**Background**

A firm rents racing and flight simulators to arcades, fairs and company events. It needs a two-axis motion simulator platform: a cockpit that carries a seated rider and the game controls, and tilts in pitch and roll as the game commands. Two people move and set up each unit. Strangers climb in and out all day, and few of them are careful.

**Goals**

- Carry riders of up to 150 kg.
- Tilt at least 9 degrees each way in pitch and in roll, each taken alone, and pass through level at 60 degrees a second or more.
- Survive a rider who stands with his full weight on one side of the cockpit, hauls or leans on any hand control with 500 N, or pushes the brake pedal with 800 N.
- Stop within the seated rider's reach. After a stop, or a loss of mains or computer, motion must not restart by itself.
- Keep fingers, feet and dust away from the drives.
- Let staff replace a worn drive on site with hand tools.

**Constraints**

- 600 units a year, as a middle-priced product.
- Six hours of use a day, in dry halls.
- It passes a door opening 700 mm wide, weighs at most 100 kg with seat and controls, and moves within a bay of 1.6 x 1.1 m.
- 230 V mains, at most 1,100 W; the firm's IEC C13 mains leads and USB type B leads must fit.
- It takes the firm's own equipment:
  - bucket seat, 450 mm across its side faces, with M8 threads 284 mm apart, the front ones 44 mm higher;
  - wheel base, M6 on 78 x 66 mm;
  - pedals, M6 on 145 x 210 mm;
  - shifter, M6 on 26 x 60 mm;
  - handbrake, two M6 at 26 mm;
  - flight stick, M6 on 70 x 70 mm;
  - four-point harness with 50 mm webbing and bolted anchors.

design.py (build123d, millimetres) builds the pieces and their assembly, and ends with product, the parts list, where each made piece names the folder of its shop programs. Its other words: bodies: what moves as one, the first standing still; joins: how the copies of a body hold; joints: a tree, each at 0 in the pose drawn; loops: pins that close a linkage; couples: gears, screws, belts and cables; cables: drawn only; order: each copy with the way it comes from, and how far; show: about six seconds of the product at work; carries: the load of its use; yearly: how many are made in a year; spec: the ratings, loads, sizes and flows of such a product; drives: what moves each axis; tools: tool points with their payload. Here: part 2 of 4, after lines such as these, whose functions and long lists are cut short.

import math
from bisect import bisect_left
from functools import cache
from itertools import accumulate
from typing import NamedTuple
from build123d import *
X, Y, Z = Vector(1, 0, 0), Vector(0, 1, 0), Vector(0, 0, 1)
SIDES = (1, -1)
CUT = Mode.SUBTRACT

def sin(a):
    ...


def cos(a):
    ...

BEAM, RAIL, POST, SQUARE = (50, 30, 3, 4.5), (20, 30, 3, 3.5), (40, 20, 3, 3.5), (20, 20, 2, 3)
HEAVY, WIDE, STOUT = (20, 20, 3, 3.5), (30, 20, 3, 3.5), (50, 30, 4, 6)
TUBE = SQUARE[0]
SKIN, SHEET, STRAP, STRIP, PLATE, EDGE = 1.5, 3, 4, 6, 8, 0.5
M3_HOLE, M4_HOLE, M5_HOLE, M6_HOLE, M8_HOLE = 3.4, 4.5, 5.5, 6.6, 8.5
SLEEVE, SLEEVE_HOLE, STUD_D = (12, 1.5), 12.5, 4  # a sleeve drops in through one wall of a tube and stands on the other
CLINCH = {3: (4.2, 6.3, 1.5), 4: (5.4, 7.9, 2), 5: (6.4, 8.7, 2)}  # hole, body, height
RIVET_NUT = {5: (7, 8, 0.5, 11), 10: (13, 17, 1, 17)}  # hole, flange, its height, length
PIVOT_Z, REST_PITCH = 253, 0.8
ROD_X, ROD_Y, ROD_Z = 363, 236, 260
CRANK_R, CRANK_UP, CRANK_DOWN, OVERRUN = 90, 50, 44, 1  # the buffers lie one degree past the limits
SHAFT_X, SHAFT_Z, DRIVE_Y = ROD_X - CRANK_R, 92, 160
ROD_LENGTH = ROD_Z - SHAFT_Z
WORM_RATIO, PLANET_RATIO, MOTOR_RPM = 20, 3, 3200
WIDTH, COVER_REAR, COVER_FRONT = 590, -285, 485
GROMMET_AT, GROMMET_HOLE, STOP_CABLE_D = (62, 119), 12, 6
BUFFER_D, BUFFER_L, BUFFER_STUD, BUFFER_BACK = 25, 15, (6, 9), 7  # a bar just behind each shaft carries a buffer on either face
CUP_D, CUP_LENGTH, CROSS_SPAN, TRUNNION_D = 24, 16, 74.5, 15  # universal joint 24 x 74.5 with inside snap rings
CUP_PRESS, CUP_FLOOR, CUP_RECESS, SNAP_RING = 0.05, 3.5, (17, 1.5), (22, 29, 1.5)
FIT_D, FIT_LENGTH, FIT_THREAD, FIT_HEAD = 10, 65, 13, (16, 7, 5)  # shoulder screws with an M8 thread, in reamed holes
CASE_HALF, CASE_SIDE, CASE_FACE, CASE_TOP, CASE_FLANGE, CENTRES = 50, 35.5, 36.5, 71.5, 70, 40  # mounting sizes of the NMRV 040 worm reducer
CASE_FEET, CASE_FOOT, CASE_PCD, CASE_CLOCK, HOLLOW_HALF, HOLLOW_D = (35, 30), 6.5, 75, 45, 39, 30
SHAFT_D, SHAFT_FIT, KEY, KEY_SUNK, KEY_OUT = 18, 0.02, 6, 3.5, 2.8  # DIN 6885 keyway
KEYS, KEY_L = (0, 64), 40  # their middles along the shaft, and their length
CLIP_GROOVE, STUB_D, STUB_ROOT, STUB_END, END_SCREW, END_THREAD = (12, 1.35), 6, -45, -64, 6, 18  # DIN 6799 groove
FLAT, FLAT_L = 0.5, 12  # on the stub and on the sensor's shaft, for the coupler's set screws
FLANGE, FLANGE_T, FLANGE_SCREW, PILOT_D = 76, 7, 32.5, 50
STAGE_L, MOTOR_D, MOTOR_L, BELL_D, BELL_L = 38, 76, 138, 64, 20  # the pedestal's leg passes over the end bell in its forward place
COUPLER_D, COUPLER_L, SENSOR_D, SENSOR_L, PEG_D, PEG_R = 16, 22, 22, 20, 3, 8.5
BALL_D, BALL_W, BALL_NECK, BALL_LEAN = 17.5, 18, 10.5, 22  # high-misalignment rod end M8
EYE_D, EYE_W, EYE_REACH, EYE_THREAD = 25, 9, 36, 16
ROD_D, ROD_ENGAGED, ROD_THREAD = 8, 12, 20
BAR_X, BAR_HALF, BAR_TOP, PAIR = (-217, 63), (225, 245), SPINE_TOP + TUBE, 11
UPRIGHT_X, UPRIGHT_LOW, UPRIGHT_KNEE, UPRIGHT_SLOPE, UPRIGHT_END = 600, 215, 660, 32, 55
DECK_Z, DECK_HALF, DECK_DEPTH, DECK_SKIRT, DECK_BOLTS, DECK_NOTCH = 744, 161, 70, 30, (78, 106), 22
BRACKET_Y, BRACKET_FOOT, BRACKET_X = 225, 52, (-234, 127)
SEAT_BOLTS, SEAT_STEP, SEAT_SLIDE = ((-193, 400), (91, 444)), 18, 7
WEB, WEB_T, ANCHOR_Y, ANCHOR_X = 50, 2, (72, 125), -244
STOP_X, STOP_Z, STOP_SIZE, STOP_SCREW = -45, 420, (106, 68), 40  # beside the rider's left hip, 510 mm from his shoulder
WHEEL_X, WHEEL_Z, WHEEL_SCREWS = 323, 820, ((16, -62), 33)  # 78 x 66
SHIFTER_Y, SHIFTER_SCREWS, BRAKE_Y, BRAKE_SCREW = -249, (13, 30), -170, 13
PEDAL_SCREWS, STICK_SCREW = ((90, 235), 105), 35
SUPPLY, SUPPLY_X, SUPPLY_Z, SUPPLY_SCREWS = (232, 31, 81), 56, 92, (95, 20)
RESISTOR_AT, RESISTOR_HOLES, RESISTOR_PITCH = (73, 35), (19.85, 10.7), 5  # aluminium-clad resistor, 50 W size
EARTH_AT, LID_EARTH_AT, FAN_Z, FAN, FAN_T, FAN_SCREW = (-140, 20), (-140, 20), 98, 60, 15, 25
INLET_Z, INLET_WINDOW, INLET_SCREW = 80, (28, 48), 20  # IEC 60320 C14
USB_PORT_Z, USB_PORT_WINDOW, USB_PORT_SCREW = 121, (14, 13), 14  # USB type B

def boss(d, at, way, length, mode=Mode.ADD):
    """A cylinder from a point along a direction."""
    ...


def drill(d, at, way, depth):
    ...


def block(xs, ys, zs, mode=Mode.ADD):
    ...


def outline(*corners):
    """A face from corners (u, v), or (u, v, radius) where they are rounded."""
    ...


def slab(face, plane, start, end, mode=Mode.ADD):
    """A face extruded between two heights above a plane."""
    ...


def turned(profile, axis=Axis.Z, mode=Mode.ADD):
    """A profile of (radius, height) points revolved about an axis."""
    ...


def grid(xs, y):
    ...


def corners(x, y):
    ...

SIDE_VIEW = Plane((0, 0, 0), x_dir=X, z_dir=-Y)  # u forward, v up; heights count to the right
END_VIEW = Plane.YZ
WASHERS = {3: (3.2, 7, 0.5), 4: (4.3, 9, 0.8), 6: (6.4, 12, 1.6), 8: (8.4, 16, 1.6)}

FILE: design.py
@cache
def make_shoulder_screw():
    across_it, high, key = FIT_HEAD
    r, shank, end = across_it / 2, (FIT_D - SHAFT_FIT) / 2, FIT_LENGTH + FIT_THREAD
    with BuildPart() as screw:
        turned([(0, -end), (3.4, -end), (4, 0.6 - end), (4, -FIT_LENGTH), (shank - EDGE, -FIT_LENGTH), (shank, EDGE - FIT_LENGTH), (shank, 0), (r, 0),
                (r, high - EDGE), (r - EDGE, high), (0, high)])
        with BuildSketch(Plane.XY.offset(high)):
            RegularPolygon(key / 2, 6, major_radius=False)
        extrude(amount=-0.55 * high, mode=CUT)
    return screw.part


@cache
def make_nut(d, flats, hexagon, height=None):
    """With a height, a nylon insert stands on the hexagon."""
    with BuildPart() as nut:
        with BuildSketch():
            RegularPolygon(flats / 2, 6, major_radius=False)
        extrude(amount=hexagon)
        if height:
            turned([(0, hexagon), (0.47 * flats, hexagon), (0.4 * flats, height), (0, height)])
        drill(d, (0, 0, 0), Z, height or hexagon)
    return nut.part


@cache
def make_ring(bore, outside, width):
    """A washer, standoff or seal."""
    with BuildPart() as ring:
        with BuildSketch():
            Circle(outside / 2)
            Circle(bore / 2, mode=CUT)
        extrude(amount=width)
    return ring.part


@cache
def make_bearing(bore, outside, width):
    a, b = (2 * bore + outside) / 6, (bore + 2 * outside) / 6
    with BuildPart() as bearing:
        turned([(bore / 2, 0), (a, 0), (a, 0.6), (b, 0.6), (b, 0), (outside / 2, 0), (outside / 2, width),
                (b, width), (b, width - 0.6), (a, width - 0.6), (a, width), (bore / 2, width)])
    return bearing.part


@cache
def make_clinch_nut(d):
    shank, body, high = CLINCH[d]
    with BuildPart() as nut:
        turned([(d / 2, -0.9), (shank / 2, -0.9), (shank / 2, 0), (body / 2, 0), (body / 2, high), (d / 2, high)])
    return nut.part


@cache
def make_rivet_nut(d):
    shank, flange, high, length = RIVET_NUT[d]
    with BuildPart() as nut:
        turned([(d / 2, -length), (shank / 2, -length), (shank / 2, 0), (flange / 2, 0), (flange / 2, high), (d / 2, high)])
    return nut.part


@cache
def make_earth_stud():
    with BuildPart() as stud:
        boss(STUD_D, (0, 0, 0), Z, 12)
    return stud.part


@cache
def make_key():
    with BuildPart() as key:
        with BuildSketch(END_VIEW):
            SlotOverall(KEY_L, KEY, rotation=90)
        extrude(amount=KEY)
    return key.part


@cache
def make_clip():
    with BuildPart() as clip:
        with BuildSketch():
            Circle(11.5)
            Circle(CLIP_GROOVE[0] / 2, mode=CUT)
            with Locations((8, 0)):
                Rectangle(16, 10.3, mode=CUT)
        extrude(amount=1.3)
    return clip.part


@cache
def make_earth_lug():
    with BuildPart() as lug:
        add(make_ring(*WASHERS[4]))
        block((3, 12), (-2.5, 2.5), (0, WASHERS[4][2]))
        boss(5, (8, 0, 2.6), X, 9)
    return lug.part


@cache
def make_levelling_foot():
    with BuildPart() as foot:
        turned([(0, 0), (17, 0), (17, 3), (14.5, 8), (10, 12), (7, 13), (7, 15), (5, 15), (5, 44), (0, 44)])
    return foot.part


@cache
def make_buffer():
    r, (d, length) = BUFFER_D / 2, BUFFER_STUD
    with BuildPart() as buffer:
        turned([(0, -length), (d / 2, -length), (d / 2, 0), (r, 0), (r, BUFFER_L, 2), (0, BUFFER_L)])
    return buffer.part


@cache
def make_grommet():
    r, bore = GROMMET_HOLE / 2, STOP_CABLE_D / 2
    with BuildPart() as grommet:
        turned([(bore, -3), (r, -3), (r + 1, -SKIN), (r, -SKIN), (r, 0), (r + 2, 0), (r + 2, 1.5), (bore, 1.5)])
    return grommet.part


@cache
def make_cable_tie():
    """Round the front seat bar and the stop button's lead."""
    half, r, nose = TUBE / 2, HEAVY[3], TUBE / 2 + STOP_CABLE_D + 0.5
    loop = lambda t: mirrored([(half + t, -half - t, r + t), (half + t, half + t, r + t), (r + t, nose + t, r + t)])
    with BuildPart() as tie:
        slab(loop(1), Plane.XY, -1.8, 1.8)
        slab(loop(0), Plane.XY, -1.8, 1.8, CUT)
        block((-half - 5, -half - 0.5), (-3, 3), (-3, 3))
    return tie.part


# ---------------------------------------------------------------- universal joint and rod ends (bought)
CUP_MOUTH = CROSS_SPAN / 2 - CUP_LENGTH


@cache
def make_cross():
    r, shoulder, tip = TRUNNION_D / 2 - 0.03, CUP_MOUTH - 0.1, CROSS_SPAN / 2 - CUP_FLOOR - 0.05
    with BuildPart() as cross:
        block((-11, 11), (-11, 11), (-11, 11))
        fillet(cross.edges(), 3)
        for axis in (Axis.X, Axis.Y):
            half = [(0, tip), (r - EDGE, tip), (r, tip - EDGE), (r, shoulder), (9.5, shoulder)]
            turned(half + [(u, -v) for u, v in half[::-1]], axis)
    return cross.part


@cache
def make_needle_cup():
    """With its full ring of needles and its lip seal; Z runs outward from the middle of the cross."""
    r, end, race, outer = TRUNNION_D / 2, CROSS_SPAN / 2, TRUNNION_D / 2 + 2.2, (CUP_D + CUP_PRESS) / 2
    floor, groove, seat, (recess, deep) = end - CUP_FLOOR, SNAP_RING[0] / 2, BEAM[0] / 2, CUP_RECESS
    with BuildPart() as cup:
        turned([(r, CUP_MOUTH), (outer - 1, CUP_MOUTH), (outer, CUP_MOUTH + 1), (outer, seat - SNAP_RING[2]), (groove, seat - SNAP_RING[2]), (groove, seat),
                (outer, seat), (outer, end - EDGE), (outer - EDGE, end), (recess / 2, end), (recess / 2, end - deep), (0, end - deep),
                (0, floor), (race, floor), (race, CUP_MOUTH + 2), (r, CUP_MOUTH + 2)])
        with BuildSketch(Plane.XY.offset(CUP_MOUTH + 2)):
            with PolarLocations(r + 1.25, 20):
                Circle(1.25)
        extrude(amount=CUP_LENGTH - CUP_FLOOR - 2)
    return cup.part


@cache
def make_snap_ring():
    """Lies in a cup's groove and bears on the cheek's inner face. The joint comes with graded rings, which take out its end play."""
    bore, outside, width = SNAP_RING
    with BuildPart() as ring:
        with BuildSketch(Plane.XY.offset(BEAM[0] / 2 - width)):
            Circle(outside / 2)
            Circle(bore / 2, mode=CUT)
            with Locations((outside / 2, 0)):
                Rectangle(outside, bore - 3, mode=CUT)
        extrude(amount=width)
    return ring.part


@cache
def make_rod_end():
    with BuildPart() as eye:
        boss(EYE_D, (0, -EYE_W / 2, 0), Y, EYE_W)
        turned([(0, 10), (4, 10), (6.25, 16), (6.25, EYE_REACH - 7), (7.5, EYE_REACH - 5), (7.5, EYE_REACH), (0, EYE_REACH)])
        for s in SIDES:
            block((s * 6.5, s * 9), (-9, 9), (EYE_REACH - 8, EYE_REACH), CUT)
        Sphere(BALL_D / 2 + 0.03, rotation=(90, 0, 0), mode=CUT)
        drill(ROD_D, (0, 0, EYE_REACH), -Z, EYE_THREAD)
    return eye.part


@cache
def make_rod_end_ball():
    with BuildPart() as ball:
        Sphere(BALL_D / 2)
        Cylinder(BALL_NECK / 2, BALL_W)
        drill(ROD_D, (0, 0, -BALL_W), Z, 2 * BALL_W)
    return ball.part


# ---------------------------------------------------------------- worm reducer, smoothing gearbox, motor and sensor (bought)
WHEEL_BEARING, WHEEL_SEAL, WORM_BEARING, MOTOR_BEARING = (30, 55, 13), (30, 47, 7), (15, 35, 11), (12, 28, 8)
WHEEL_SEAT, WORM_SEAT, WHEEL_PITCH, INPUT_D = 15, 33, 50, 9
WORM_PITCH = 2 * CENTRES - WHEEL_PITCH
CASE_THREADS = ([(6, (x, s * CASE_FACE, z), -s * Y, 10) for x, z in corners(CASE_PCD / 2 * cos(CASE_CLOCK), CASE_PCD / 2 * sin(CASE_CLOCK)) for s in SIDES]
                + [(5, (-CASE_FLANGE, y, CENTRES + z), X, 12) for y, z in corners(FLANGE_SCREW, FLANGE_SCREW)])


def square_flange(start, end, z=0):
    half = FLANGE / 2
    slab(outline(*((u, z + v, 5) for u, v in ((-half, -half), (half, -half), (half, half), (-half, half)))), END_VIEW, start, end)


def flatted(d, start, end, mode=Mode.ADD):
    """A shaft or bore along X with one flat."""
    with BuildSketch(END_VIEW.offset(start)) as section:
        Circle(d / 2)
        with Locations((0, d / 2)):
            Rectangle(d, 2, mode=CUT)
    extrude(section.sketch, amount=end - start, mode=mode)


def toothed(teeth, tip, depth, centre=(0, 0)):
    """The outline of a gear inside a bought unit."""
    step = 360 / teeth
    tooth = ((tip / 2 - depth, -0.3), (tip / 2, -0.13), (tip / 2, 0.13), (tip / 2 - depth, 0.3))
    return outline(*((centre[0] + r * cos((k + f) * step), centre[1] + r * sin((k + f) * step)) for k in range(teeth) for r, f in tooth))


@cache
def make_reducer_case():
    with BuildPart() as case:
        slab(outline((-CASE_HALF, -CASE_HALF, 3), (CASE_HALF, -CASE_HALF, 3), (CASE_HALF, CASE_TOP, 5), (-CASE_HALF, CASE_TOP, 5)), SIDE_VIEW,
             -CASE_SIDE, CASE_SIDE)
        for s in SIDES:
            block((-44, 44), (s * 26, s * CASE_SIDE), (8, CASE_TOP - 6), CUT)
        for y in range(-21, 22, 7):  # cooling ribs
            block((-CASE_HALF + 8, CASE_HALF), (y - 2, y + 2), (CASE_TOP - 6, CASE_TOP), CUT)
            block((CASE_HALF - 5, CASE_HALF), (y - 2, y + 2), (-CASE_HALF + 8, 12), CUT)
        for i, k in corners(1, 1):  # pockets for the nuts over the feet
            block((i * 22, i * CASE_HALF), (k * 18, k * CASE_SIDE), (CASE_FOOT - CASE_HALF, -22), CUT)
            drill(6.5, (i * CASE_FEET[0], k * CASE_FEET[1], -CASE_HALF), Z, CASE_FOOT)
        boss(87, (0, -CASE_FACE, 0), Y, 2 * CASE_FACE)
        square_flange(-CASE_FLANGE, -CASE_HALF, CENTRES)
        drill(WHEEL_PITCH + 12, (0, -WHEEL_SEAT, 0), Y, 2 * WHEEL_SEAT)
        drill(WHEEL_BEARING[1], (0, -WHEEL_SEAT - WHEEL_BEARING[2], 0), Y, 2 * (WHEEL_SEAT + WHEEL_BEARING[2]))
        drill(WHEEL_SEAL[1], (0, -CASE_FACE, 0), Y, 2 * CASE_FACE)
        drill(WORM_BEARING[1], (-WORM_SEAT - WORM_BEARING[2], 0, CENTRES), X, 2 * (WORM_SEAT + WORM_BEARING[2]))
        drill(WORM_BEARING[0] + 9, (-CASE_FLANGE, 0, CENTRES), X, CASE_FLANGE + CASE_HALF - 4)
        drill(PILOT_D + 0.05, (-CASE_FLANGE, 0, CENTRES), X, 3)
        for hole in CASE_THREADS:
            drill(*hole)
    return case.part


@cache
def make_worm_wheel():
    """The bronze wheel on its hollow keyed shaft, along Z."""
    with BuildPart() as wheel:
        slab(toothed(WORM_RATIO, WHEEL_PITCH - 0.4, 4), Plane.XY, -9, 9)
        boss(HOLLOW_D + 6, (0, 0, -WHEEL_SEAT + 0.05), Z, 2 * WHEEL_SEAT - 0.1)
        boss(HOLLOW_D - 0.04, (0, 0, -HOLLOW_HALF), Z, 2 * HOLLOW_HALF)
        half = [(0, HOLLOW_HALF), (SHAFT_D / 2 + 1, HOLLOW_HALF), (SHAFT_D / 2, HOLLOW_HALF - 1)]
        turned(half + [(r, -z) for r, z in half[::-1]], mode=CUT)
        block((0, SHAFT_D / 2 + KEY_OUT), (-KEY / 2, KEY / 2), (-HOLLOW_HALF, HOLLOW_HALF), CUT)
    return wheel.part


@cache
def make_worm():
    r, tip, lead, seat = WORM_BEARING[0] / 2 - 0.02, WORM_PITCH / 2 - 0.2, math.pi * WHEEL_PITCH / WORM_RATIO, WORM_SEAT - 0.05
    thread = [(tip - drop, (k + f) * lead) for k in range(-2, 3) for drop, f in ((4, -0.35), (0, -0.15), (0, 0.15), (4, 0.35))]
    with BuildPart() as worm:
        turned([(0, 4 - CASE_FLANGE), (r, 4 - CASE_FLANGE), (r, -seat), (tip - 4, -seat), *thread, (tip - 4, seat), (r, seat),
                (r, WORM_SEAT + WORM_BEARING[2]), (0, WORM_SEAT + WORM_BEARING[2])], Axis.X)
        flatted(INPUT_D, -CASE_FLANGE, 26 - CASE_FLANGE, CUT)
    return worm.part


RING_PITCH = 54
SUN_PITCH = RING_PITCH / (PLANET_RATIO - 1)


@cache
def make_smoothing_gearbox_case():
    """The ring of the planetary stage, along X up to its output face."""
    with BuildPart() as case:
        square_flange(-STAGE_L, FLANGE_T - STAGE_L)
        square_flange(-FLANGE_T, 0)
        boss(66, (-STAGE_L, 0, 0), X, STAGE_L)
        boss(PILOT_D, (0, 0, 0), X, 2.5)
        drill(RING_PITCH, (5 - STAGE_L, 0, 0), X, STAGE_L - 13)
        drill(PILOT_D + 0.05, (-STAGE_L, 0, 0), X, 5)
        drill(12, (-STAGE_L, 0, 0), X, STAGE_L + 3)
        for y, z in corners(FLANGE_SCREW, FLANGE_SCREW):
            boss(10, (-STAGE_L, y, z), X, STAGE_L)
            drill(M5_HOLE, (-STAGE_L, y, z), X, STAGE_L)
    return case.part


@cache
def make_planet_carrier():
    """The planet carrier with its three planets and the output shaft."""
    orbit = (RING_PITCH + SUN_PITCH) / 4
    with BuildPart() as carrier:
        boss(RING_PITCH - 3, (-16, 0, 0), X, 7.95)
        for a in (90, 210, 330):
            slab(toothed(13, (RING_PITCH - SUN_PITCH) / 2 - 0.4, 1.6, (orbit * cos(a), orbit * sin(a))), END_VIEW, -30, -16)
        boss(11.95, (-9, 0, 0), X, 12.9)
        flatted(INPUT_D - SHAFT_FIT, 0, 24)
    return carrier.part


@cache
def make_sun_gear():
    with BuildPart() as sun:
        slab(toothed(26, SUN_PITCH - 0.4, 1.6), END_VIEW, -32, -16.1)
        flatted(INPUT_D, -32, -16, CUT)
    return sun.part


SHIELD_L, CAN_END = 12, BELL_L + 4 - MOTOR_L
MOTOR_LEAD = (-MOTOR_L - 8, 0, -22)


@cache
def make_motor_can():
    """The steel can with its two magnets, along X up to the motor's flange face."""
    with BuildPart() as can:
        boss(MOTOR_D, (CAN_END, 0, 0), X, -CAN_END - FLANGE_T)
        drill(MOTOR_D - 6, (-MOTOR_L, 0, 0), X, MOTOR_L)
        with BuildSketch(END_VIEW.offset(-98)):
            Circle(MOTOR_D / 2 - 2)
            Circle(27, mode=CUT)
            Rectangle(MOTOR_D, 20, mode=CUT)
        extrude(amount=76)
    return can.part


@cache
def make_motor_flange():
    bore, outside, width = MOTOR_BEARING
    with BuildPart() as flange:
        square_flange(-FLANGE_T, 0)
        boss(PILOT_D, (0, 0, 0), X, 2.5)
        boss(outside + 10, (-width - 2, 0, 0), X, width)
        drill(outside, (-width - 2, 0, 0), X, width)
        drill(bore + 2, (-FLANGE_T, 0, 0), X, 2 * FLANGE_T)
        for y, z in corners(FLANGE_SCREW, FLANGE_SCREW):
            drill(M5_HOLE, (-FLANGE_T, y, z), X, FLANGE_T)
    return flange.part


@cache
def make_motor_shield():
    """The rear end bell with its two brush holders and the lead's outlet."""
    bore, outside, width = MOTOR_BEARING
    with BuildPart() as shield:
        turned([(0, -MOTOR_L), (BELL_D / 2 - 2, -MOTOR_L), (BELL_D / 2, 2 - MOTOR_L), (BELL_D / 2, BELL_L - MOTOR_L), (MOTOR_D / 2, BELL_L - MOTOR_L),
                (MOTOR_D / 2, CAN_END), (BELL_D / 2 - 3, CAN_END), (BELL_D / 2 - 3, SHIELD_L - MOTOR_L), (outside / 2, SHIELD_L - MOTOR_L),
                (outside / 2, SHIELD_L - width - MOTOR_L), (bore / 2 + 3, SHIELD_L - width - MOTOR_L), (bore / 2 + 3, 2 - MOTOR_L), (0, 2 - MOTOR_L)], Axis.X)
        for s in SIDES:
            block((SHIELD_L - MOTOR_L, 28 - MOTOR_L), (s * 14.1, s * 27), (-5, 5))
        boss(14, MOTOR_LEAD, X, 9)
    return shield.part


@cache
def make_armature():
    r, rear = MOTOR_BEARING[0] / 2 - 0.02, SHIELD_L - MOTOR_L
    with BuildPart() as armature:
        turned([(0, rear - MOTOR_BEARING[2]), (r, rear - MOTOR_BEARING[2]), (r, rear + 0.05), (8, rear + 0.05), (8, rear + 3), (14, rear + 3),
                (14, -108), (22, -106), (24, -98),
                (26.3, -98), (26.3, -22), (24, -22), (20, -13), (8, -13), (8, -10.05), (r, -10.05), (r, 5.9), (0, 5.9)], Axis.X)
        flatted(INPUT_D - SHAFT_FIT, 0, 21)
    return armature.part


@cache
def make_angle_sensor():
    """Along Z from its mounting face, with an M10 x 0.75 bush and a peg against turning. It reads mid-scale when the flat faces the peg."""
    with BuildPart() as sensor:
        turned([(0, -SENSOR_L), (SENSOR_D / 2 - 1, -SENSOR_L), (SENSOR_D / 2, 1 - SENSOR_L), (SENSOR_D / 2, 0), (5, 0), (5, 8), (STUB_D / 2 + 0.02, 8),
                (STUB_D / 2 + 0.02, -4), (6, -4), (6, -9), (0, -9)])
        boss(7, (-SENSOR_D / 2 - 3, 0, 5 - SENSOR_L), X, 5)
        boss(PEG_D, (PEG_R, 0, 0), Z, SKIN - 0.1)
    return sensor.part


@cache
def make_sensor_shaft():
    with BuildPart() as shaft:
        boss(STUB_D - SHAFT_FIT, (0, 0, -5), Z, 25)
        block((STUB_D / 2 - FLAT, STUB_D), (-STUB_D, STUB_D), (10, 20), CUT)
        boss(11, (0, 0, -8.95), Z, 4.9)  # the magnet
    return shaft.part


COUPLER_SCREWS = (4, COUPLER_L - 4)


@cache
def make_sensor_coupler():
    with BuildPart() as coupler:
        boss(COUPLER_D, (0, 0, 0), Z, COUPLER_L)
        drill(STUB_D, (0, 0, 0), Z, COUPLER_L)
        for k, s in enumerate((1, -1, 1)):
            block((-s * 5, s * COUPLER_D), (-COUPLER_D, COUPLER_D), (9 + 1.7 * k, 9.6 + 1.7 * k), CUT)
        for z in COUPLER_SCREWS:
            drill(4, (0, 0, z), X, COUPLER_D)
    return coupler.part


@cache
def make_set_screw():
    with BuildPart() as screw:
        turned([(0, -5), (1.55, -5), (2, -4.5), (2, 0), (0, 0)])
        with BuildSketch():
            RegularPolygon(1, 6, major_radius=False)
        extrude(amount=-2, mode=CUT)
    return screw.part


# ---------------------------------------------------------------- electrical parts (bought)
SUPPLY_THREADS = [(4, (x, 0, z), -Y, 8) for x, z in corners(*SUPPLY_SCREWS)]
TERMINAL_X, TERMINAL_Y, TERMINAL_PITCH = SUPPLY[0] / 2 - 8, 22, 10


@cache
def make_power_supply():
    """Y = 0 is its mounting face; the mains and output terminals lie in steps at its two ends."""
    length, thick, high = SUPPLY
    with BuildPart() as supply:
        block((-length / 2, length / 2), (-thick, 0), (-high / 2, high / 2))
        for s in SIDES:
            block((s * (length / 2 - 16), s * length / 2), (-thick, 6 - TERMINAL_Y), (-high / 2, high / 2), CUT)
            block((s * TERMINAL_X - 6, s * TERMINAL_X + 6), (-TERMINAL_Y, -10), (-20, 20))
        for z in range(-30, 31, 10):
            block((-90, 90), (-thick, 1 - thick), (z - 1.5, z + 1.5), CUT)
        for hole in SUPPLY_THREADS:
            drill(*hole)
    return supply.part


INLET_DEPTH = 24


@cache
def make_mains_inlet():
    """IEC 60320 C14 with switch and fuse drawer; Z = 0 is the panel's face."""
    with BuildPart() as inlet:
        with BuildSketch():
            RectangleRounded(2 * INLET_SCREW + 9, INLET_WINDOW[1] + 8, 6)
        extrude(amount=3)
        block((-13.6, 13.6), (-23.6, 23.6), (-INLET_DEPTH, 0))
        slab(outline((-12, -21), (12, -21), (12, -10), (7, -5), (-7, -5), (-12, -10)), Plane.XY, -14, 3, CUT)
        for x, y in ((-7, -15), (7, -15), (0, -11)):
            block((x - 1, x + 1), (y - 2, y + 2), (-14, -1))
        block((-11, 11), (-2, 6), (3, 4))
        block((-9, 9), (9, 21), (3, 6))
        for s in SIDES:
            drill(M3_HOLE, (s * INLET_SCREW, 0, 0), Z, 3)
    return inlet.part


BOOT_DEPTH, USB_PORT_DEPTH, RESISTOR_END, RESISTOR_HIGH, RESISTOR_FOOT = 48, 28, 36, 16, 2.5
USB_PORT_THREADS = [(3, (s * USB_PORT_SCREW, 0, 0), -Z, 8) for s in SIDES]


@cache
def make_inlet_boot():
    """Covers the inlet's terminals; Z = 0 is the panel's face."""
    with BuildPart() as boot:
        block((-15.1, 15.1), (-25.1, 25.1), (-BOOT_DEPTH, -SHEET - 4))
        block((-13.6, 13.6), (-23.6, 23.6), (1.5 - BOOT_DEPTH, 0), CUT)
        drill(10, (0, 0, -BOOT_DEPTH), Z, 1.5)
    return boot.part


@cache
def make_usb_socket():
    """The moulded panel end of a USB type B extension lead; Z = 0 is its face."""
    with BuildPart() as socket:
        slab(slot_shape((2 * USB_PORT_SCREW + 10, 14), 0), Plane.XY, -10, 0)
        block((-9, 9), (-7, 7), (-USB_PORT_DEPTH, 0))
        slab(mirrored([(4.2, -3.9), (4.2, 2.2), (2.6, 3.9)]), Plane.XY, -9, 0, CUT)
        for hole in USB_PORT_THREADS:
            drill(*hole)
    return socket.part


@cache
def make_braking_resistor():
    x, y = RESISTOR_HOLES
    with BuildPart() as resistor:
        block((-24.5, 24.5), (-7.1, 7.1), (0, RESISTOR_HIGH))
        boss(3, (-RESISTOR_END, 0, RESISTOR_HIGH / 2), X, 2 * RESISTOR_END)
        block((-10, 10), (-4, 4), (RESISTOR_HIGH, RESISTOR_HIGH + 4))  # the thermal cut-out, in series with the winding
        for s in SIDES:
            block((s * 15, s * 24.5), (0, s * 14.6), (0, RESISTOR_FOOT))
            drill(3.2, (s * x, s * y, 0), Z, RESISTOR_FOOT)
            for z in (6, 9, 12):
                block((-24.5, 24.5), (s * 6, s * 7.1), (z, z + 1.5), CUT)
    return resistor.part


SOCKET_BARREL, SOCKET_TAIL, PLUG_L = 13, 8, 32


@cache
def make_socket(d):
    """A keyed round panel socket; Z = 0 is the wall's inner face."""
    with BuildPart() as socket:
        turned([(0, -SOCKET_TAIL), (d / 2 - 1, -SOCKET_TAIL), (d / 2 - 1, -2), (d / 2 + 2, -2), (d / 2 + 2, 0), (d / 2, 0), (d / 2, SOCKET_BARREL),
                (d / 2 - 1.5, SOCKET_BARREL), (d / 2 - 1.5, 4), (0, 4)])
        block((-0.7, 0.7), (d / 2 - 2.3, d / 2 - 1), (4, SOCKET_BARREL))
    return socket.part


@cache
def make_plug(d):
    """Z = 0 is the socket's mouth."""
    with BuildPart() as plug:
        turned([(0, -8), (d / 2 - 2.4, -8), (d / 2 - 2.4, 0), (d / 2, 0), (d / 2, -6), (d / 2 + 1.5, -6), (d / 2 + 1.5, 3), (d / 2 - 0.5, 4),
                (d / 2 - 0.5, PLUG_L - 16), (d / 2 - 2.5, PLUG_L - 10), (0, PLUG_L - 10)])
    return plug.part


@cache
def make_fan():
    with BuildPart() as fan:
        with BuildSketch():
            RectangleRounded(FAN, FAN, 4)
            Circle(FAN / 2 - 1.5, mode=CUT)
            Circle(12)
            Rectangle(FAN - 2, 2.5)
            Rectangle(2.5, FAN - 2)
            with Locations(*corners(FAN_SCREW, FAN_SCREW)):
                Circle(M4_HOLE / 2, mode=CUT)
        extrude(amount=FAN_T)
        for k in range(4):
            with Locations(Rot(0, 0, 45 + 90 * k) * Pos(19, 0, FAN_T / 2) * Rot(30, 0, 0)):
                Box(16, 14, 1)
    return fan.part


STOP_HIGH, BUTTON_X = 50, 26
STOP_THREADS = [(5, (s * STOP_SCREW, 0, 0), Z, 12) for s in SIDES]
STOP_LEAD = (STOP_SIZE[0] / 2 + 10, 0, 20)


@cache
def make_stop_box():
    with BuildPart() as box:
        with BuildSketch():
            RectangleRounded(*STOP_SIZE, 7)
        extrude(amount=STOP_HIGH)
        fillet(box.edges().group_by(Axis.Z)[-1], 3)
        boss(15, STOP_LEAD, -X, 11)
        for hole in STOP_THREADS:
            drill(*hole)
    return box.part


@cache
def make_stop_button():
    with BuildPart() as button:
        turned([(0, 0), (14, 0), (14, 14), (20, 16), (20, 22), (14, 26), (0, 27)])
    return button.part


@cache
def make_start_button():
    """Flush in its collar."""
    with BuildPart() as button:
        turned([(0, 0), (14, 0), (14, 11, 1), (11, 11), (11, 9.5), (0, 9.5)])
    return button.part


# ---------------------------------------------------------------- wheel, pedals, shifter, handbrake and stick (bought)
RIM_R, RIM_D, RIM_FLAT = 117, 21, 93
BASE_X, BASE_HALF = (456 - UPRIGHT_X, 688 - UPRIGHT_X), (80, WHEEL_Z - DECK_Z - STRAP)
WHEEL_BASE_THREADS = [(6, (x, y, -BASE_HALF[1]), Z, 15) for x, y in grid(*WHEEL_SCREWS)]


def mirrored(half):
    """An outline from its half, mirrored about v."""
    return outline(*half, *((-c[0], *c[1:]) for c in half[::-1]))


@cache
def make_wheel_rim():
    with BuildPart() as rim:
        with BuildSketch(END_VIEW, mode=Mode.PRIVATE) as path:
            Circle(RIM_R)
            with Locations((0, -RIM_FLAT - RIM_R)):
                Rectangle(2 * RIM_R, 2 * RIM_R, mode=CUT)
            fillet(path.vertices().group_by(Axis.Y)[0], 45)
        line = path.sketch.wire()
        with BuildSketch(Plane(line @ 0, z_dir=line % 0)):
            Circle(RIM_D / 2)
        sweep(path=line)
        for s in SIDES:
            slab(outline((s * 70, -13), (s * (RIM_R - 3), -17), (s * (RIM_R - 3), 15), (s * 70, 13)), END_VIEW, -5, 6)
        slab(mirrored([(19, 1 - RIM_FLAT), (15, -66)]), END_VIEW, -5, 6)
    return rim.part


@cache
def make_wheel_plate():
    with BuildPart() as plate:
        slab(mirrored([(12, -66), (30, -22, 30), (52, -9, 10), (70, -9), (70, 13), (56, 24, 20), (26, 39, 50)]), END_VIEW, -1, 4)
        with BuildSketch(END_VIEW.offset(-1)):
            with PolarLocations(30, 6, 30):
                Circle(2.5)
        extrude(amount=3, mode=CUT)
    return plate.part


@cache
def make_wheel_hub():
    """Button pods, shift paddles and quick release."""
    end = UPRIGHT_X + BASE_X[0] + 6 - WHEEL_X
    with BuildPart() as hub:
        turned([(0, 4), (30, 4), (30, 60), (33, 62), (33, 100), (29, 102), (29, 108), (37, 110), (37, 122), (33, 124), (33, 128), (36, 130),
                (36, end), (0, end)], Axis.X)
        with BuildSketch(END_VIEW.offset(108)):  # the joints of the quick release's ring
            with PolarLocations(37, 8):
                Rectangle(4, 1.5)
        extrude(amount=16, mode=CUT)
        slab(mirrored([(24, -34, 6), (60, -26, 6), (60, 22, 6), (24, 30, 6)]), END_VIEW, 12, 40)
        for s in SIDES:
            slab(outline((s * 36, 20), (s * 68, 16, 4), (s * 68, 52, 8), (s * 36, 52, 8)), END_VIEW, 7, 34)
            for y, z in ((46, 43), (59, 42), (59, 29)):
                boss(9, (3, s * y, z), X, 5)
            slab(outline((s * 50, -14), (s * 66, -44, 4), (s * 82, -44, 4), (s * 86, 30, 6), (s * 50, 14)), END_VIEW, 36, 39)
            slab(outline((s * 58, -8), (s * 74, -8), (s * 74, -32, 3), (s * 58, -32, 3)), END_VIEW, 7, 14)
    return hub.part


def eight_sided(half_y, half_z, corner):
    return mirrored([(half_y - corner, -half_z), (half_y, corner - half_z), (half_y, half_z - corner), (half_y - corner, half_z)])


DISPLAY = Plane((BASE_X[0] + 13, 0, BASE_HALF[1] - 6), x_dir=Y, z_dir=(-cos(45), 0, sin(45)))


@cache
def make_wheel_base():
    (rear, front), (wide, high) = BASE_X, BASE_HALF
    with BuildPart() as base:
        slab(eight_sided(wide, high, 21), END_VIEW, rear + 28, front - 19)
        loft([END_VIEW.offset(rear + 6) * eight_sided(50, high - 13, 14), END_VIEW.offset(rear + 28) * eight_sided(wide, high, 21)], ruled=True)
        for sy, sz in corners(1, 1):  # corner ribs
            rib = lambda d: outline(*((sy * y, sz * z) for y, z in ((40, 56), (48, high - d), (60 - d, high - d), (wide + 2 - d, 54 - d),
                                                                    (wide + 2 - d, 48 - d), (60, 36))))
            loft([END_VIEW.offset(x) * rib(d) for x, d in ((rear, 8), (rear + 12, 0), (front - 5, 0), (front, 3))], ruled=True)
            drill(13, (rear + 6, sy * 30, sz * 33), X, 3)
            drill(3, (rear + 6, sy * 18, sz * 50), X, 3)
            block((rear + 31, rear + 42), (sy * (wide - 1), sy * (wide + 1)), (sz * 27, sz * 41))
            drill(6, (rear + 36.5, sy * (wide - 4), sz * 34), sy * Y, 5)
        for x, y in grid((rear + 66, rear + 116, rear + 166), 53):  # steps along the top ribs
            block((x, x + 24), (y - 10, y + 10), (high - 1.5, high), CUT)
        slab(mirrored([(34, -7), (34, 7)]), DISPLAY, -6, 10, CUT)
        for hole in WHEEL_BASE_THREADS:
            drill(*hole)
    return base.part


@cache
def make_wheel_display():
    with BuildPart() as display:
        block((-33.5, 33.5), (-6.5, 6.5), (-6, -1))
    return display.part


SHIFTER_HALF, SHIFTER_HIGH = 43, 97
SHIFTER_THREADS = [(6, (x, y, 0), Z, 15) for x, y in corners(*SHIFTER_SCREWS)]

@cache
def make_shifter_case():
    half = SHIFTER_HALF
    with BuildPart() as case:
        with BuildSketch():
            RectangleRounded(2 * half, 2 * half, 5)
            for turn in range(4):
                with Locations(Rot(0, 0, 90 * turn) * Pos(0, half)):
                    with GridLocations(7, 1, 11, 1):
                        Rectangle(4, 5, mode=CUT)
        extrude(amount=SHIFTER_HIGH)
        with BuildSketch():
            RectangleRounded(2 * half, 2 * half, 5)
        extrude(amount=3)
        with BuildSketch(SIDE_VIEW):
            with BuildLine():
                Spline((-half - 1, 78), (-17, 88), (14, SHIFTER_HIGH - 2), (half + 1, 90))
                Polyline((half + 1, 90), (half + 1, 110), (-half - 1, 110), (-half - 1, 78))
            make_face()
        extrude(amount=half, both=True, mode=CUT)
        drill(30, (0, 0, 70), Z, 40)
        slab(outline((-35, -9, 4), (-25, -9, 4), (-25, 9, 4), (-35, 9, 4)), Plane.XY, 79, SHIFTER_HIGH, CUT)
        for hole in SHIFTER_THREADS:
            drill(*hole)
    return case.part


@cache
def make_shifter_lever():
    with BuildPart() as lever:
        turned([(0, 70), (14, 70), (14, 84), (5, 90), (5, 150), (11, 152, 1), (15.5, 196, 30), (13, 213, 10), (0, 213)])
    return lever.part


BRAKE_THREADS = [(6, (s * BRAKE_SCREW, 0, 0), Z, 15) for s in SIDES]
BRAKE_PIN = (17, 155)


@cache
def make_handbrake_frame():
    with BuildPart() as frame:
        block((-44, 44), (-32, 32), (0, 4))
        block((-24, 24), (-12, 12), (0, 20))
        for s in SIDES:
            slab(outline((-46, 4), (-49, 52, 60), (-45, 100, 60), (-35, 166, 5), (-20, 166, 5), (-18, 108, 20), (0, 60, 30), (42, 40, 8), (42, 4)),
                 SIDE_VIEW, s * 14 - 2, s * 14 + 2)
            slab(outline((-39, 34, 3), (-38, 88, 3), (-30, 88, 3), (-20, 34, 3)), SIDE_VIEW, s * 14 - 2, s * 14 + 2, CUT)
        for x, z in ((-40, 12), (-41, 27), (-38, 100), (-36, 116), (-28, 158), (20, 32)):
            boss(8, (x, -19, z), Y, 38)
        for hole in BRAKE_THREADS:
            drill(*hole)
    return frame.part


@cache
def make_handbrake_lever():
    with BuildPart() as lever:
        slab(outline((8, 36), (38, 36), (37, 96, 40), (32, 170, 5), (2, 170, 5), (-12, 100, 30)), SIDE_VIEW, -12, 12)
        slab(outline((10, 100, 2), (22, 100, 2), (19, 140, 2), (14, 140, 2)), SIDE_VIEW, -12, 12, CUT)
        drill(8, (20, -19, 32), Y, 38)
        boss(12, (BRAKE_PIN[0], -14, BRAKE_PIN[1]), Y, 28)
        boss(22, (7, 0, 165), Z, 14)
    return lever.part


@cache
def make_handbrake_grip():
    with BuildPart() as grip:
        turned([(0, 0), (13.5, 0), (13.5, 118, 2), (0, 118)])
    return grip.part


STICK_BASE, STICK_THREADS = (90, 66), [(6, (x, y, 0), Z, 15) for x, y in corners(STICK_SCREW, STICK_SCREW)]
GRIP_ROWS = [(2, 92, 25, 21), (1, 112, 20, 17), (0, 138, 21, 17), (0, 164, 22, 18), (1, 190, 23, 19), (7, 214, 27, 21), (14, 236, 33, 24),
             (18, 256, 31, 24), (22, 271, 19, 17)]
FIRE_BUTTON = Plane((-4, 0, 262), z_dir=(-cos(40), 0, sin(40)))


@cache
def make_stick_base():
    size, high = STICK_BASE
    with BuildPart() as base:
        with BuildSketch():
            RectangleRounded(size, size, 8)
        extrude(amount=high)
        chamfer(base.edges().group_by(Axis.Z)[-1], 4)
        turned([(0, high), (32, high), (26, high + 8), (20, high + 9), (16, high + 18), (12, GRIP_ROWS[0][1]), (0, GRIP_ROWS[0][1])])
        for hole in STICK_THREADS:
            drill(*hole)
    return base.part


@cache
def make_stick_grip():
    with BuildPart() as grip:
        for x, z, long, wide in GRIP_ROWS:
            with BuildSketch(Plane((x, 0, z))):
                Ellipse(long, wide)
        loft()
        slab(outline((14, 222), (50, 222, 6), (86, 226, 5), (89, 240, 5), (38, 277, 8), (14, 266)), SIDE_VIEW, -15, 15)
        slab(outline((30, 226), (52, 226), (52, 206, 2), (44, 204, 2)), SIDE_VIEW, -5, 5)  # trigger
        slab(outline((10, 96), (46, 104, 4), (40, 166, 2), (33, 166, 2), (36, 112, 4), (10, 106)), SIDE_VIEW, -6, 6)  # paddle
        slab(outline((-14, 180), (-14, 214), (-30, 216, 2), (-32, 204, 2)), SIDE_VIEW, -14, 2)  # thumb rest
        for x, y, z in ((-8, -9, 240), (-8, 10, 242), (4, -13, 258)):
            boss(13, (x, y, z), FIRE_BUTTON.z_dir, 15)
        boss(10, (79, -18, 233), Y, 36)  # the buttons on the nose
        drill(11, FIRE_BUTTON.origin, FIRE_BUTTON.z_dir, 20)
    return grip.part


@cache
def make_fire_button():
    with BuildPart() as button:
        turned([(0, 0), (5, 0), (5, 9, 2), (0, 9)])
    return button.part


PEDAL_LEAN, PEDAL_GAP, PAD_AT = 24, 92, (164, 129)
PAD = Plane((PAD_AT[0], 0, PAD_AT[1]), x_dir=-Y, z_dir=(-cos(PEDAL_LEAN), 0, sin(PEDAL_LEAN)))
PEDAL_THREADS = [(6, (x, y, 0), Z, 15) for x, y in grid(*PEDAL_SCREWS)]


@cache
def make_pedal_base():
    """Side plates, cross members, heel plate, and three arms with their springs."""
    with BuildPart() as base:
        for s in SIDES:
            slab(outline((35, 0), (280, 0), (278, 24, 8), (196, 34, 150), (120, 32, 120), (70, 18, 80)), SIDE_VIEW, s * 122 - 3, s * 122 + 3)
            for x, z in ((66, 8), (255, 8), (270, 17)):
                boss(12, (x, s * 125, z), s * Y, 2)
                drill(5, (x, s * 125, z), s * Y, 2)
        for x in PEDAL_SCREWS[0]:
            block((x - 14, x + 14), (-120, 120), (0, 18))
        slab(outline((22, 14), (104, 36), (104, 40), (22, 18)), SIDE_VIEW, -119, 119)
        block((86, 100), (-110, 110), (16, 33))
        for y in (-PEDAL_GAP, 0, PEDAL_GAP):
            with Locations(PAD * Pos(-y, -56, -13)):
                Box(24, 132, 26)
            block((100, 262), (y - 16, y + 16), (2, 22))
            boss(22, (160, y, 78), (cos(32), 0, -sin(32)), 108)
        boss(8, (160, -PEDAL_GAP, 84), Y, 2 * PEDAL_GAP)
        for hole in PEDAL_THREADS:
            drill(*hole)
    return base.part


@cache
def make_pedal_pad():
    with BuildPart() as pad:
        with BuildSketch():
            add(mirrored([(15, -34, 6), (29, -20, 6), (29, 28, 6), (12, 32, 30)]))
            with Locations((0, 6)):
                with GridLocations(16, 14, 3, 3):
                    Circle(3.5, mode=CUT)
            with Locations((0, -23)):
                Circle(3.5, mode=CUT)
        extrude(amount=4)
    return pad.part


@cache
def make_throttle_pad():
    with BuildPart() as pad:
        slab(mirrored([(27, -82, 6), (22, 34, 6)]), Plane.XY, 0, 4)
    return pad.part


# ---------------------------------------------------------------- bucket seat and harness (bought)
# Sections from the headrest to the front edge: back x, z; rim x, z; half widths of back and rim; corner; pad
SEAT_ROWS = [
    (-362, 1248, -355, 1248, 14, 28, 8, 12, 10), (-373, 1242, -355, 1242, 32, 60, 16, 30, 26),
    (-382, 1227, -358, 1227, 54, 92, 26, 42, 38), (-389, 1204, -362, 1204, 72, 118, 34, 48, 42),
    (-391, 1160, -361, 1160, 86, 136, 44, 52, 44), (-392, 1110, -359, 1108, 100, 152, 52, 55, 44),
    (-393, 1082, -356, 1080, 112, 168, 56, 54, 44), (-395, 1045, -342, 1044, 130, 220, 58, 50, 44),
    (-397, 1000, -334, 1002, 144, 252, 58, 44, 44), (-396, 950, -331, 955, 150, 258, 58, 38, 44),
    (-390, 875, -323, 885, 150, 234, 58, 34, 44), (-380, 800, -322, 815, 152, 216, 58, 34, 44),
    (-366, 710, -280, 735, 164, 226, 60, 34, 44), (-347, 605, -210, 660, 182, 234, 62, 34, 44),
    (-325, 495, -142, 609, 194, 238, 64, 34, 44), (-307, 402, -98, 589, 202, 238, 64, 34, 44),
    (-284, 361, -74, 582, 202, 238, 64, 36, 44), (-225, 350, -48, 576, 200, 238, 62, 40, 44),
    (-110, 350, -6, 567, 200, 236, 58, 42, 44), (-10, 351, 48, 553, 200, 232, 54, 46, 44),
    (64, 354, 105, 531, 200, 226, 50, 52, 44), (120, 358, 147, 497, 198, 219, 46, 58, 44),
    (158, 368, 171, 456, 192, 211, 40, 58, 42), (179, 386, 184, 428, 178, 196, 30, 42, 34),
    (188, 403, 190, 417, 150, 168, 16, 14, 12)]
SEAT_SECTIONS, SEAT_WALL, SEAT_SEAM, SEAT_CROWN, SIDE_PAD = 64, 5, 4, 0.05, 22
# The edge of the cover, seen from the side
SEAT_TRIM = [(-440, 1090), (-394, 1086), (-382, 1050), (-368, 970), (-354, 870), (-338, 780), (-298, 715), (-250, 662), (-192, 608),
             (-135, 569), (-80, 545), (-15, 528), (42, 505), (92, 470), (114, 410), (112, 320)]
PIPING_D = 8
SHOULDER_SLOT, LAP_SLOT, SLOT_RIM, SLOT_DEPTH, SEAT_BOSS = (68, 26), (80, 30), 14, 42, (24, 30)


def smooth(rows, s):
    """The row s rows down a table, on curves that pass through its rows and never overshoot them."""
    k = min(int(s), len(rows) - 2)
    t, gap = s - k, lambda i: math.dist(rows[i][:6], rows[i + 1][:6])
    rate = lambda i: [(b - a) / gap(i) for a, b in zip(rows[i], rows[i + 1])]
    slope = lambda i: [2 * p * q / (p + q) if p * q > 0 else 0 for p, q in zip(rate(max(i - 1, 0)), rate(min(i, len(rows) - 2)))]
    return [(1 + 2 * t) * (1 - t) ** 2 * a + t * (1 - t) ** 2 * gap(k) * p + t * t * (3 - 2 * t) * b + t * t * (t - 1) * gap(k) * q
            for a, b, p, q in zip(rows[k], rows[k + 1], slope(k), slope(k + 1))]


@cache
def seat_row(s):
    return smooth(SEAT_ROWS, s)


def seat_stations(first=0.0, last=len(SEAT_ROWS) - 1.0, count=SEAT_SECTIONS):
    """Places of sections at even steps along the seat."""
    fine = [first + (last - first) * k / 600 for k in range(601)]
    rows = [seat_row(s)[:6] for s in fine]
    run = [0, *accumulate(math.dist(a, b) for a, b in zip(rows, rows[1:]))]
    return [fine[min(bisect_left(run, run[-1] * k / (count - 1)), 600)] for k in range(count)]


def seat_line(s, back=0.0, side=None):
    """Points of the left half of a section, from the middle to the rim, so far inside the shell's outer face."""
    bx, bz, rx, rz, half, rim, corner = seat_row(s)[:7]
    side, depth = back if side is None else side, math.hypot(rx - bx, rz - bz)
    knee, tip = Vector(min(SEAT_CROWN * half, depth / 3), half), Vector(depth, rim)
    way, rise = (tip - knee).normalized(), knee.normalized()
    start, tip = Vector(back, 0), tip + Vector(way.Y, -way.X) * side
    reach = (tip - start).cross(way).Z / rise.cross(way).Z
    knee = start + rise * min(max(reach, 0.3 * tip.Y), 0.9 * tip.Y)
    a = knee + (start - knee) * min(corner / (start - knee).length, 0.6)
    b = knee + (tip - knee) * min(corner / (tip - knee).length, 0.6)
    sag = Vector(a.X - start.X, 0)
    steps = [k / 12 for k in range(12)]
    fine = ([start + (a - start) * t - sag * t * (1 - t) * 0.6 for t in steps]
            + [a * (1 - t) ** 2 + knee * 2 * t * (1 - t) + b * t * t for t in steps] + [b, tip])
    return [Vector(bx + p.X * (rx - bx) / depth, p.Y, bz + p.X * (rz - bz) / depth) for p in evenly(fine, 14)]


def evenly(fine, count):
    """So many points at even steps along a chain of points."""
    run = [0, *accumulate((b - a).length for a, b in zip(fine, fine[1:]))]
    spots = [(min(max(bisect_left(run, at := run[-1] * k / (count - 1)), 1), len(run) - 1), at) for k in range(count)]
    return [fine[i - 1] + (fine[i] - fine[i - 1]) * ((at - run[i - 1]) / (run[i] - run[i - 1])) for i, at in spots]


def flip(p):
    return Vector(p.X, -p.Y, p.Z)


def through(points):
    return Edge.make_spline(points, parameters=list(range(len(points))))


def across(half):
    """A spline through a half section and its mirror image."""
    return through([flip(p) for p in half[:0:-1]] + half)


def seat_layer(outer, inner):
    """The solid between two surfaces, each a function from a station to a half section."""
    wires = []
    for s in seat_stations(2.5, 23, 54):
        a, b = across(outer(s)), across(inner(s))
        wires.append(Wire([a, Edge.make_line(a @ 1, b @ 1), b.reversed(), Edge.make_line(b @ 0, a @ 0)]))
    return Solid.make_loft(wires)


def seat_roll(s):
    """Outer and inner half section of the cover, and the centre and half axes of the roll that joins them."""
    pad, roll = seat_row(s)[7:]
    outer, inner = seat_line(s, -SEAT_SEAM), seat_line(s, pad - SEAT_SEAM, roll - SEAT_SEAM)
    return outer, inner, (outer[-1] + inner[-1]) / 2, (outer[-1] - inner[-1]) / 2, (outer[-1] - outer[-2]).normalized() * roll / 2


@cache
def seat_window():
    """All that lies behind and below the cover's edge."""
    with BuildPart() as window:
        with BuildSketch(Plane.XZ):
            with BuildLine():
                Spline(*SEAT_TRIM)
                Polyline(SEAT_TRIM[-1], (SEAT_TRIM[0][0], SEAT_TRIM[-1][1]), SEAT_TRIM[0])
            make_face()
        extrude(amount=WIDTH, both=True)
    return window.part


def facing(origin, normal, along):
    normal = Vector(normal).normalized()
    return Plane(Vector(origin), x_dir=Vector(along) - normal * normal.dot(Vector(along)), z_dir=normal)


SHOULDER_SLOTS = [facing((-391, s * ANCHOR_Y[0], 1036), (-1, s * 0.1, 0), (0, s * cos(15), -sin(15))) for s in SIDES]
LAP_SLOTS = [facing((-142, s * 227, 524), (-0.1, s, -0.09), (cos(33), 0, -sin(33))) for s in SIDES]
SEAT_THREADS = [(8, (x, s * BRACKET_Y, z), -s * Y, 20) for x, z in SEAT_BOLTS for s in SIDES]


def slot_shape(size, more):
    with BuildSketch() as shape:
        SlotOverall(size[0] + 2 * more, size[1] + 2 * more)
    return shape.sketch.face()


def cut_belt_slots():
    for size, planes in ((SHOULDER_SLOT, SHOULDER_SLOTS), (LAP_SLOT, LAP_SLOTS)):
        for plane in planes:
            slab(slot_shape(size, 2.1), plane, -70, 20, CUT)
            slab(slot_shape(size, SLOT_RIM + 0.1), plane, -2, 20, CUT)


@cache
def make_slot_liner(size):
    with BuildPart() as liner:
        slab(slot_shape(size, SLOT_RIM), Plane.XY, -2, 4)
        slab(slot_shape(size, 2), Plane.XY, -SLOT_DEPTH, 0)
        slab(slot_shape(size, 0), Plane.XY, -SLOT_DEPTH, 4, CUT)
        fillet(liner.edges().group_by(Axis.Z)[-1], 4)
    return liner.part


@cache
def laminate():
    # The shell runs on inside the cover, to the headrest and the bolsters
    return seat_layer(seat_line, lambda s: seat_line(s, SEAT_WALL))


@cache
def make_seat_cover():
    wires = []
    for s in seat_stations():
        outer, inner, centre, out, on = seat_roll(s)
        roll = [outer[-1], *(centre + out * cos(a) + on * sin(a) for a in range(30, 180, 30)), inner[-1]]
        wires.append(Wire([across(outer), through(roll), across([flip(p) for p in inner]), through([flip(p) for p in roll[::-1]])]))
    with BuildPart() as cover:
        add(Solid.make_loft(wires))
        add(seat_window(), mode=CUT)
        add(laminate(), mode=CUT)
        cut_belt_slots()
    return cover.part


@cache
def make_seat_shell():
    with BuildPart() as shell:
        add(laminate())
        cut_belt_slots()
        for d, mouth, way, depth in SEAT_THREADS:
            boss(SEAT_BOSS[0], mouth, way, SEAT_BOSS[1])
            drill(d, mouth, way, depth)
    return shell.part


@cache
def make_seat_cushion():
    with BuildPart() as cushion:
        add(seat_layer(lambda s: seat_line(s, SEAT_WALL), lambda s: seat_line(s, seat_row(s)[7] - 2 * SEAT_SEAM, SIDE_PAD)))
        add(seat_window(), mode=Mode.INTERSECT)
        cut_belt_slots()
        for d, mouth, way, depth in SEAT_THREADS:
            drill(SEAT_BOSS[0] + 1, mouth, way, SEAT_BOSS[1] + 1)
    return cushion.part


@cache
def make_seat_piping():
    """The cord in the seam along the front of the rim."""
    half = []
    for s in seat_stations(1.2, 21.6, 40):
        centre, out, on = seat_roll(s)[2:]
        angle = max(114 - 2.5 * s, 86) + 30 * math.exp(-(s - 8.5) ** 2 / 5)  # it turns inward at the shoulder wings
        half.append(centre + (out * cos(angle) + on * sin(angle)) * (1 + 0.8 / on.length))
    top = Vector(half[0].X - 3, 0, SEAT_ROWS[0][1] - 2)
    points = [*(flip(p) for p in half[::-1]), top, *half]
    line = Edge.make_spline(points)
    rings, side = [], X
    for k in range(121):
        way = line % (k / 120)
        side = (side - way * side.dot(way)).normalized()
        rings.append(Wire.make_circle(PIPING_D / 2, Plane(line @ (k / 120), x_dir=side, z_dir=way)))
    with BuildPart() as piping:
        add(Solid.make_loft(rings))
    return piping.part


def on_shell(s, y, out=3.5):
    line = seat_line(s, -out)
    a, b = next((a, b) for a, b in zip(line, line[1:]) if b.Y >= y)
    return a + (b - a) * ((y - a.Y) / (b.Y - a.Y))


def webbing(rows):
    """A belt through rows of two edge points each."""
    wires, edges = [], lambda s: [Vector(*smooth(rows, s)[k:k + 3]) for k in (0, 3)]
    last = len(rows) - 1
    for k in range(3 * last + 1):
        (p, q), ahead, behind = edges(k / 3), edges(min(k / 3 + 0.05, last)), edges(max(k / 3 - 0.05, 0))
        lift = (ahead[0] + ahead[1] - behind[0] - behind[1]).cross(q - p).normalized() * WEB_T
        wires.append(Wire.make_polygon([p, q, q + lift, p + lift]))
    return Solid.make_loft(wires)


ANCHOR_Z, BUCKLE_X, BUCKLE_HALF, BUCKLE_Z = BAR_TOP + 2.5, (-130, -58), 58, (387, 401)
ANCHOR_BAR, EYE_HALF = 5, 18
STRAP_EDGES = (ANCHOR_Y[0] - WEB / 2, ANCHOR_Y[0] + WEB / 2)
LAP_ROWS = [(ANCHOR_X, 100, ANCHOR_Z, ANCHOR_X, 150, ANCHOR_Z), (-252, 100, ANCHOR_Z, -248, 150, ANCHOR_Z), (-273, 112, 347, -255, 159, 343),
            (-295, 142, 371, -262, 181, 357),
            (-304, 164, 391, -272, 202, 372), (-300, 192, 411, -266, 222, 385), (-276, 219, 433, -243, 238, 402), (-242, 231, 454, -205, 237, 421),
            (-210, 234, 475, -172, 237, 444), (-183, 236, 507, -146, 237, 472), (-167, 235, 526, -126, 238, 498), (-160, 222, 532, -118, 225, 505),
            (-158, 195, 531, -116, 197, 504), (-152, 174, 524, -110, 178, 497), (-135, 160, 474, -88, 165, 460), (-118, 130, 417, -68, 133, 416),
            (-113, 92, 395, -63, 92, 395), (-113, BUCKLE_HALF, 395, -63, BUCKLE_HALF, 395)]
CHEST_ROWS = [(-398, 47, 1020, -395, 97, 1008), (-391, 48, 1032, -387, 96, 1019), (-366, 48, 1034, -362, 96, 1021), (-346, 48, 1032, -342, 96, 1019),
              (-341, 47, 1012, -338, 96, 1000), (-351, 42, 940, -348, 92, 936), (-343, 32, 810, -341, 82, 808), (-311, 18, 620, -309, 68, 618),
              (-286, 10, 486, -284, 60, 486), (-255, 6, 412, -253, 56, 412), (-198, 5, 392, -198, 55, 392), (BUCKLE_X[0], 5, 392, BUCKLE_X[0], 55, 392)]


def sewn_eye(y):
    # The end of a belt, folded in and sewn round its anchor's bar
    bar, across_it = (ANCHOR_X, ANCHOR_X + ANCHOR_BAR), (y - EYE_HALF, y + EYE_HALF)
    block((bar[0] - WEB_T, bar[1] + WEB_T), across_it, (BAR_TOP - WEB_T, BAR_TOP + SHEET + WEB_T))
    block(bar, across_it, (BAR_TOP, BAR_TOP + SHEET), CUT)


@cache
def make_left_shoulder_strap():
    inner, outer = STRAP_EDGES
    tail = [(x, inner, z, x, outer, z) for x, z in ((ANCHOR_X, ANCHOR_Z), (ANCHOR_X - 8, ANCHOR_Z), (-268, 345))]
    back = [(*on_shell(s, inner), *on_shell(s, outer)) for s in (16, 15.5, 15, 14, 13, 12, 11, 10, 9, 8.2)]
    with BuildPart() as strap:
        add(webbing(tail + back + CHEST_ROWS))
        sewn_eye(ANCHOR_Y[0])
    return strap.part


@cache
def make_right_shoulder_strap():
    with BuildPart() as strap:
        add(mirror(make_left_shoulder_strap(), Plane.XZ, mode=Mode.PRIVATE))
    return strap.part


@cache
def make_left_lap_belt():
    with BuildPart() as belt:
        add(webbing(LAP_ROWS))
        sewn_eye(ANCHOR_Y[1])
    return belt.part


@cache
def make_right_lap_belt():
    with BuildPart() as belt:
        add(mirror(make_left_lap_belt(), Plane.XZ, mode=Mode.PRIVATE))
    return belt.part


def adjuster_plane(side):
    """On the outer face of a shoulder strap; X runs up it."""
    (a, b), (c, d) = ([on_shell(s, y, 3.5 + WEB_T) for y in STRAP_EDGES] for s in (10.25, 11.1))
    origin, up = (a + b) / 2, a + b - c - d
    turn = (lambda p: p) if side > 0 else flip
    return facing(turn(origin), turn(up.cross(b - a)), turn(up))


@cache
def make_strap_tail():
    """The loop over the adjuster's bar, and the end that is sewn back."""
    with BuildPart() as tail:
        slab(outline((-70, 0), (10, 0), (10, 8, 6), (-10, 8, 6), (-10, 1.5), (-70, 1.5)), SIDE_VIEW, -WEB / 2, WEB / 2)
        block((-3, 3), (-WEB, WEB), (1.5, 4), CUT)
        for y in range(-20, 21, 10):
            block((-68, -30), (y - 1, y + 1), (1.5, 2))
    return tail.part


@cache
def make_strap_adjuster():
    with BuildPart() as adjuster:
        with BuildSketch(Plane.XY.offset(1.5)):
            RectangleRounded(36, WEB + 14, 4)
            RectangleRounded(22, WEB + 2, 1, mode=CUT)
            Rectangle(6, WEB + 2)
        extrude(amount=2.5)
    return adjuster.part


@cache
def make_belt_anchor():
    with BuildPart() as anchor:
        with BuildSketch():
            rear = ANCHOR_X - BAR_X[0]
            add(outline((rear, -WEB / 2), (rear + 12, -WEB / 2), (11, -10, 6), (11, 10, 6), (rear + 12, WEB / 2), (rear, WEB / 2)))
            with Locations((rear + ANCHOR_BAR + WEB_T, 0)):
                Rectangle(2 * WEB_T, 2 * EYE_HALF + 2, mode=CUT)
            Circle(M8_HOLE / 2, mode=CUT)
        extrude(amount=SHEET)
    return anchor.part


@cache
def make_buckle():
    with BuildPart() as buckle:
        block(BUCKLE_X, (-BUCKLE_HALF, BUCKLE_HALF), BUCKLE_Z)
        fillet(buckle.edges().filter_by(Axis.Z), 3)
        turned([(0, 0), (32, 0), (32, 6), (26, 10), (0, 10)], Axis((sum(BUCKLE_X) / 2, 0, BUCKLE_Z[1]), Z))
    return buckle.part


# ---------------------------------------------------------------- where each copy stands, and on which body
COPIES, PIECES = {}, {}
HANDS = dict(zip(SIDES, ("left", "right")))


def at(origin, way=Z, across_it=None):
    return Plane(Vector(origin), z_dir=way).location if across_it is None else Plane(Vector(origin), x_dir=across_it, z_dir=way).location


def lay(start, along, up=Z):
    """The place of a sawn length."""
    return at(start, up, along)


def fit(piece, body, *spots):
    """Notes copies of a piece on a body, and gives their names."""
    known = COPIES.setdefault(piece, [])
    known += [(body, spot) for spot in spots]
    return [f"{piece}-{k + 1}" for k in range(len(known) - len(spots), len(known))]


def places(piece):
    return [spot for body, spot in COPIES[piece]]


def turn(frame, way):
    return (frame * Pos(way)).position - frame.position


def put(names, way, travel=60, frame=Location(), then=None):
    """A step of assembly, traced from the place outward: along a way, and then aside."""
    digits = lambda move: [round(v, 5) for v in turn(frame, Vector(move))]
    return {"put": names, "path": [digits(way * travel), digits(then)]} if then else {"put": names, "from": digits(way), "travel": travel}


def group(name, steps, way, travel, frame=Location()):
    return [{"group": name, "steps": steps}, put(["@" + name], way, travel, frame)]


def bolt(kind, d, length, spots, way, grip=None, frame=Location(), body="base", lock="thread lock", clear=4, aside=None, then=None):
    """Screws whose heads bear at the spots; with a grip, each gets a washer and a lock nut. Gives their steps."""
    name = f"{kind} screw M{d}x{length}" + f", {lock}" * bool(lock and not grip)
    PIECES[name] = {"bought": f"{'ISO4762' if kind == 'Cap' else 'ISO7380'} M{d}x{length}", "finish": "blackened steel"}
    steps = [put(fit(name, body, *(frame * at(p, way) for p in spots)), way, length + clear, frame, aside)]
    if grip:
        for piece, standard, depth in ((f"Washer M{d}", "ISO7089", grip), (f"Lock nut M{d}", "ISO10511", grip + WASHERS[d][2])):
            PIECES[piece] = {"bought": f"{standard} M{d}", "finish": "blackened steel"}
            steps.append(put(fit(piece, body, *(frame * at(Vector(p) - way * depth, -way) for p in spots)), -way, length - grip + 2, frame, then))
    return steps


def fitted_bolts(spots, way, frame=Location(), body="base", aside=None):
    """Shoulder screws through a pair of cheeks, with their washers and lock nuts. Gives their steps."""
    steps = [put(fit("Shoulder screw", body, *(frame * at(p, way) for p in spots)), way, FIT_LENGTH + FIT_THREAD + 4, frame, aside)]
    for piece, depth in (("Washer M8", 2 * CHEEK_FACE), ("Lock nut M8", 2 * CHEEK_FACE + WASHERS[8][2])):
        steps.append(put(fit(piece, body, *(frame * at(Vector(p) - way * depth, -way) for p in spots)), -way, FIT_THREAD + 2, frame))
    return steps


def earth(stud_at, thickness):
    """A clinch stud in a sheet, with its ring terminal: the stud's name and the steps."""
    stud = fit("Earth stud", "base", stud_at)
    return stud, [put(stud, -Z, 15, stud_at), put(fit("Earth lug", "base", stud_at * Pos(0, 0, thickness)), Z, 15, stud_at)]


def earth_nut(spot):
    return put(fit("Lock nut M4", "base", spot * Pos(0, 0, WASHERS[4][2])), Z, 12, spot)


def joined(kind, firsts, seconds):
    return [[a, b, kind] for a in firsts for b in seconds]


def paired(kind, firsts, seconds):
    return [[a, b, kind] for a, b in zip(firsts, seconds)]


def level(points, z):
    return [(x, y, z) for x, y in points]


CAB = Pos(0, 0, PIVOT_Z) * Rot(0, REST_PITCH, 0) * Pos(0, 0, -PIVOT_Z)
PIVOT = Vector(0, 0, PIVOT_Z)
TOP_BALL = {s: (CAB * Pos(ROD_X, s * ROD_Y, ROD_Z)).position for s in SIDES}
SPAN = Vector(TOP_BALL[1].X - SHAFT_X, TOP_BALL[1].Z - SHAFT_Z)
CRANK_ANGLE = math.degrees(math.acos((CRANK_R ** 2 + SPAN.length ** 2 - ROD_LENGTH ** 2) / (2 * CRANK_R * SPAN.length)) - math.atan2(SPAN.Y, SPAN.X))
DRIVE = {s: Pos(SHAFT_X, s * DRIVE_Y, SHAFT_Z) for s in SIDES}
OUTWARD = {s: Rot(90 - 90 * s, 0, 0) for s in SIDES}
CRANK = {s: DRIVE[s] * Rot(0, CRANK_ANGLE, 0) * OUTWARD[s] for s in SIDES}
PIN_Y = ROD_Y - DRIVE_Y
LOW_BALL = {s: (CRANK[s] * Pos(CRANK_R, PIN_Y, 0)).position for s in SIDES}
MOTOR_X = -CASE_FLANGE - STAGE_L
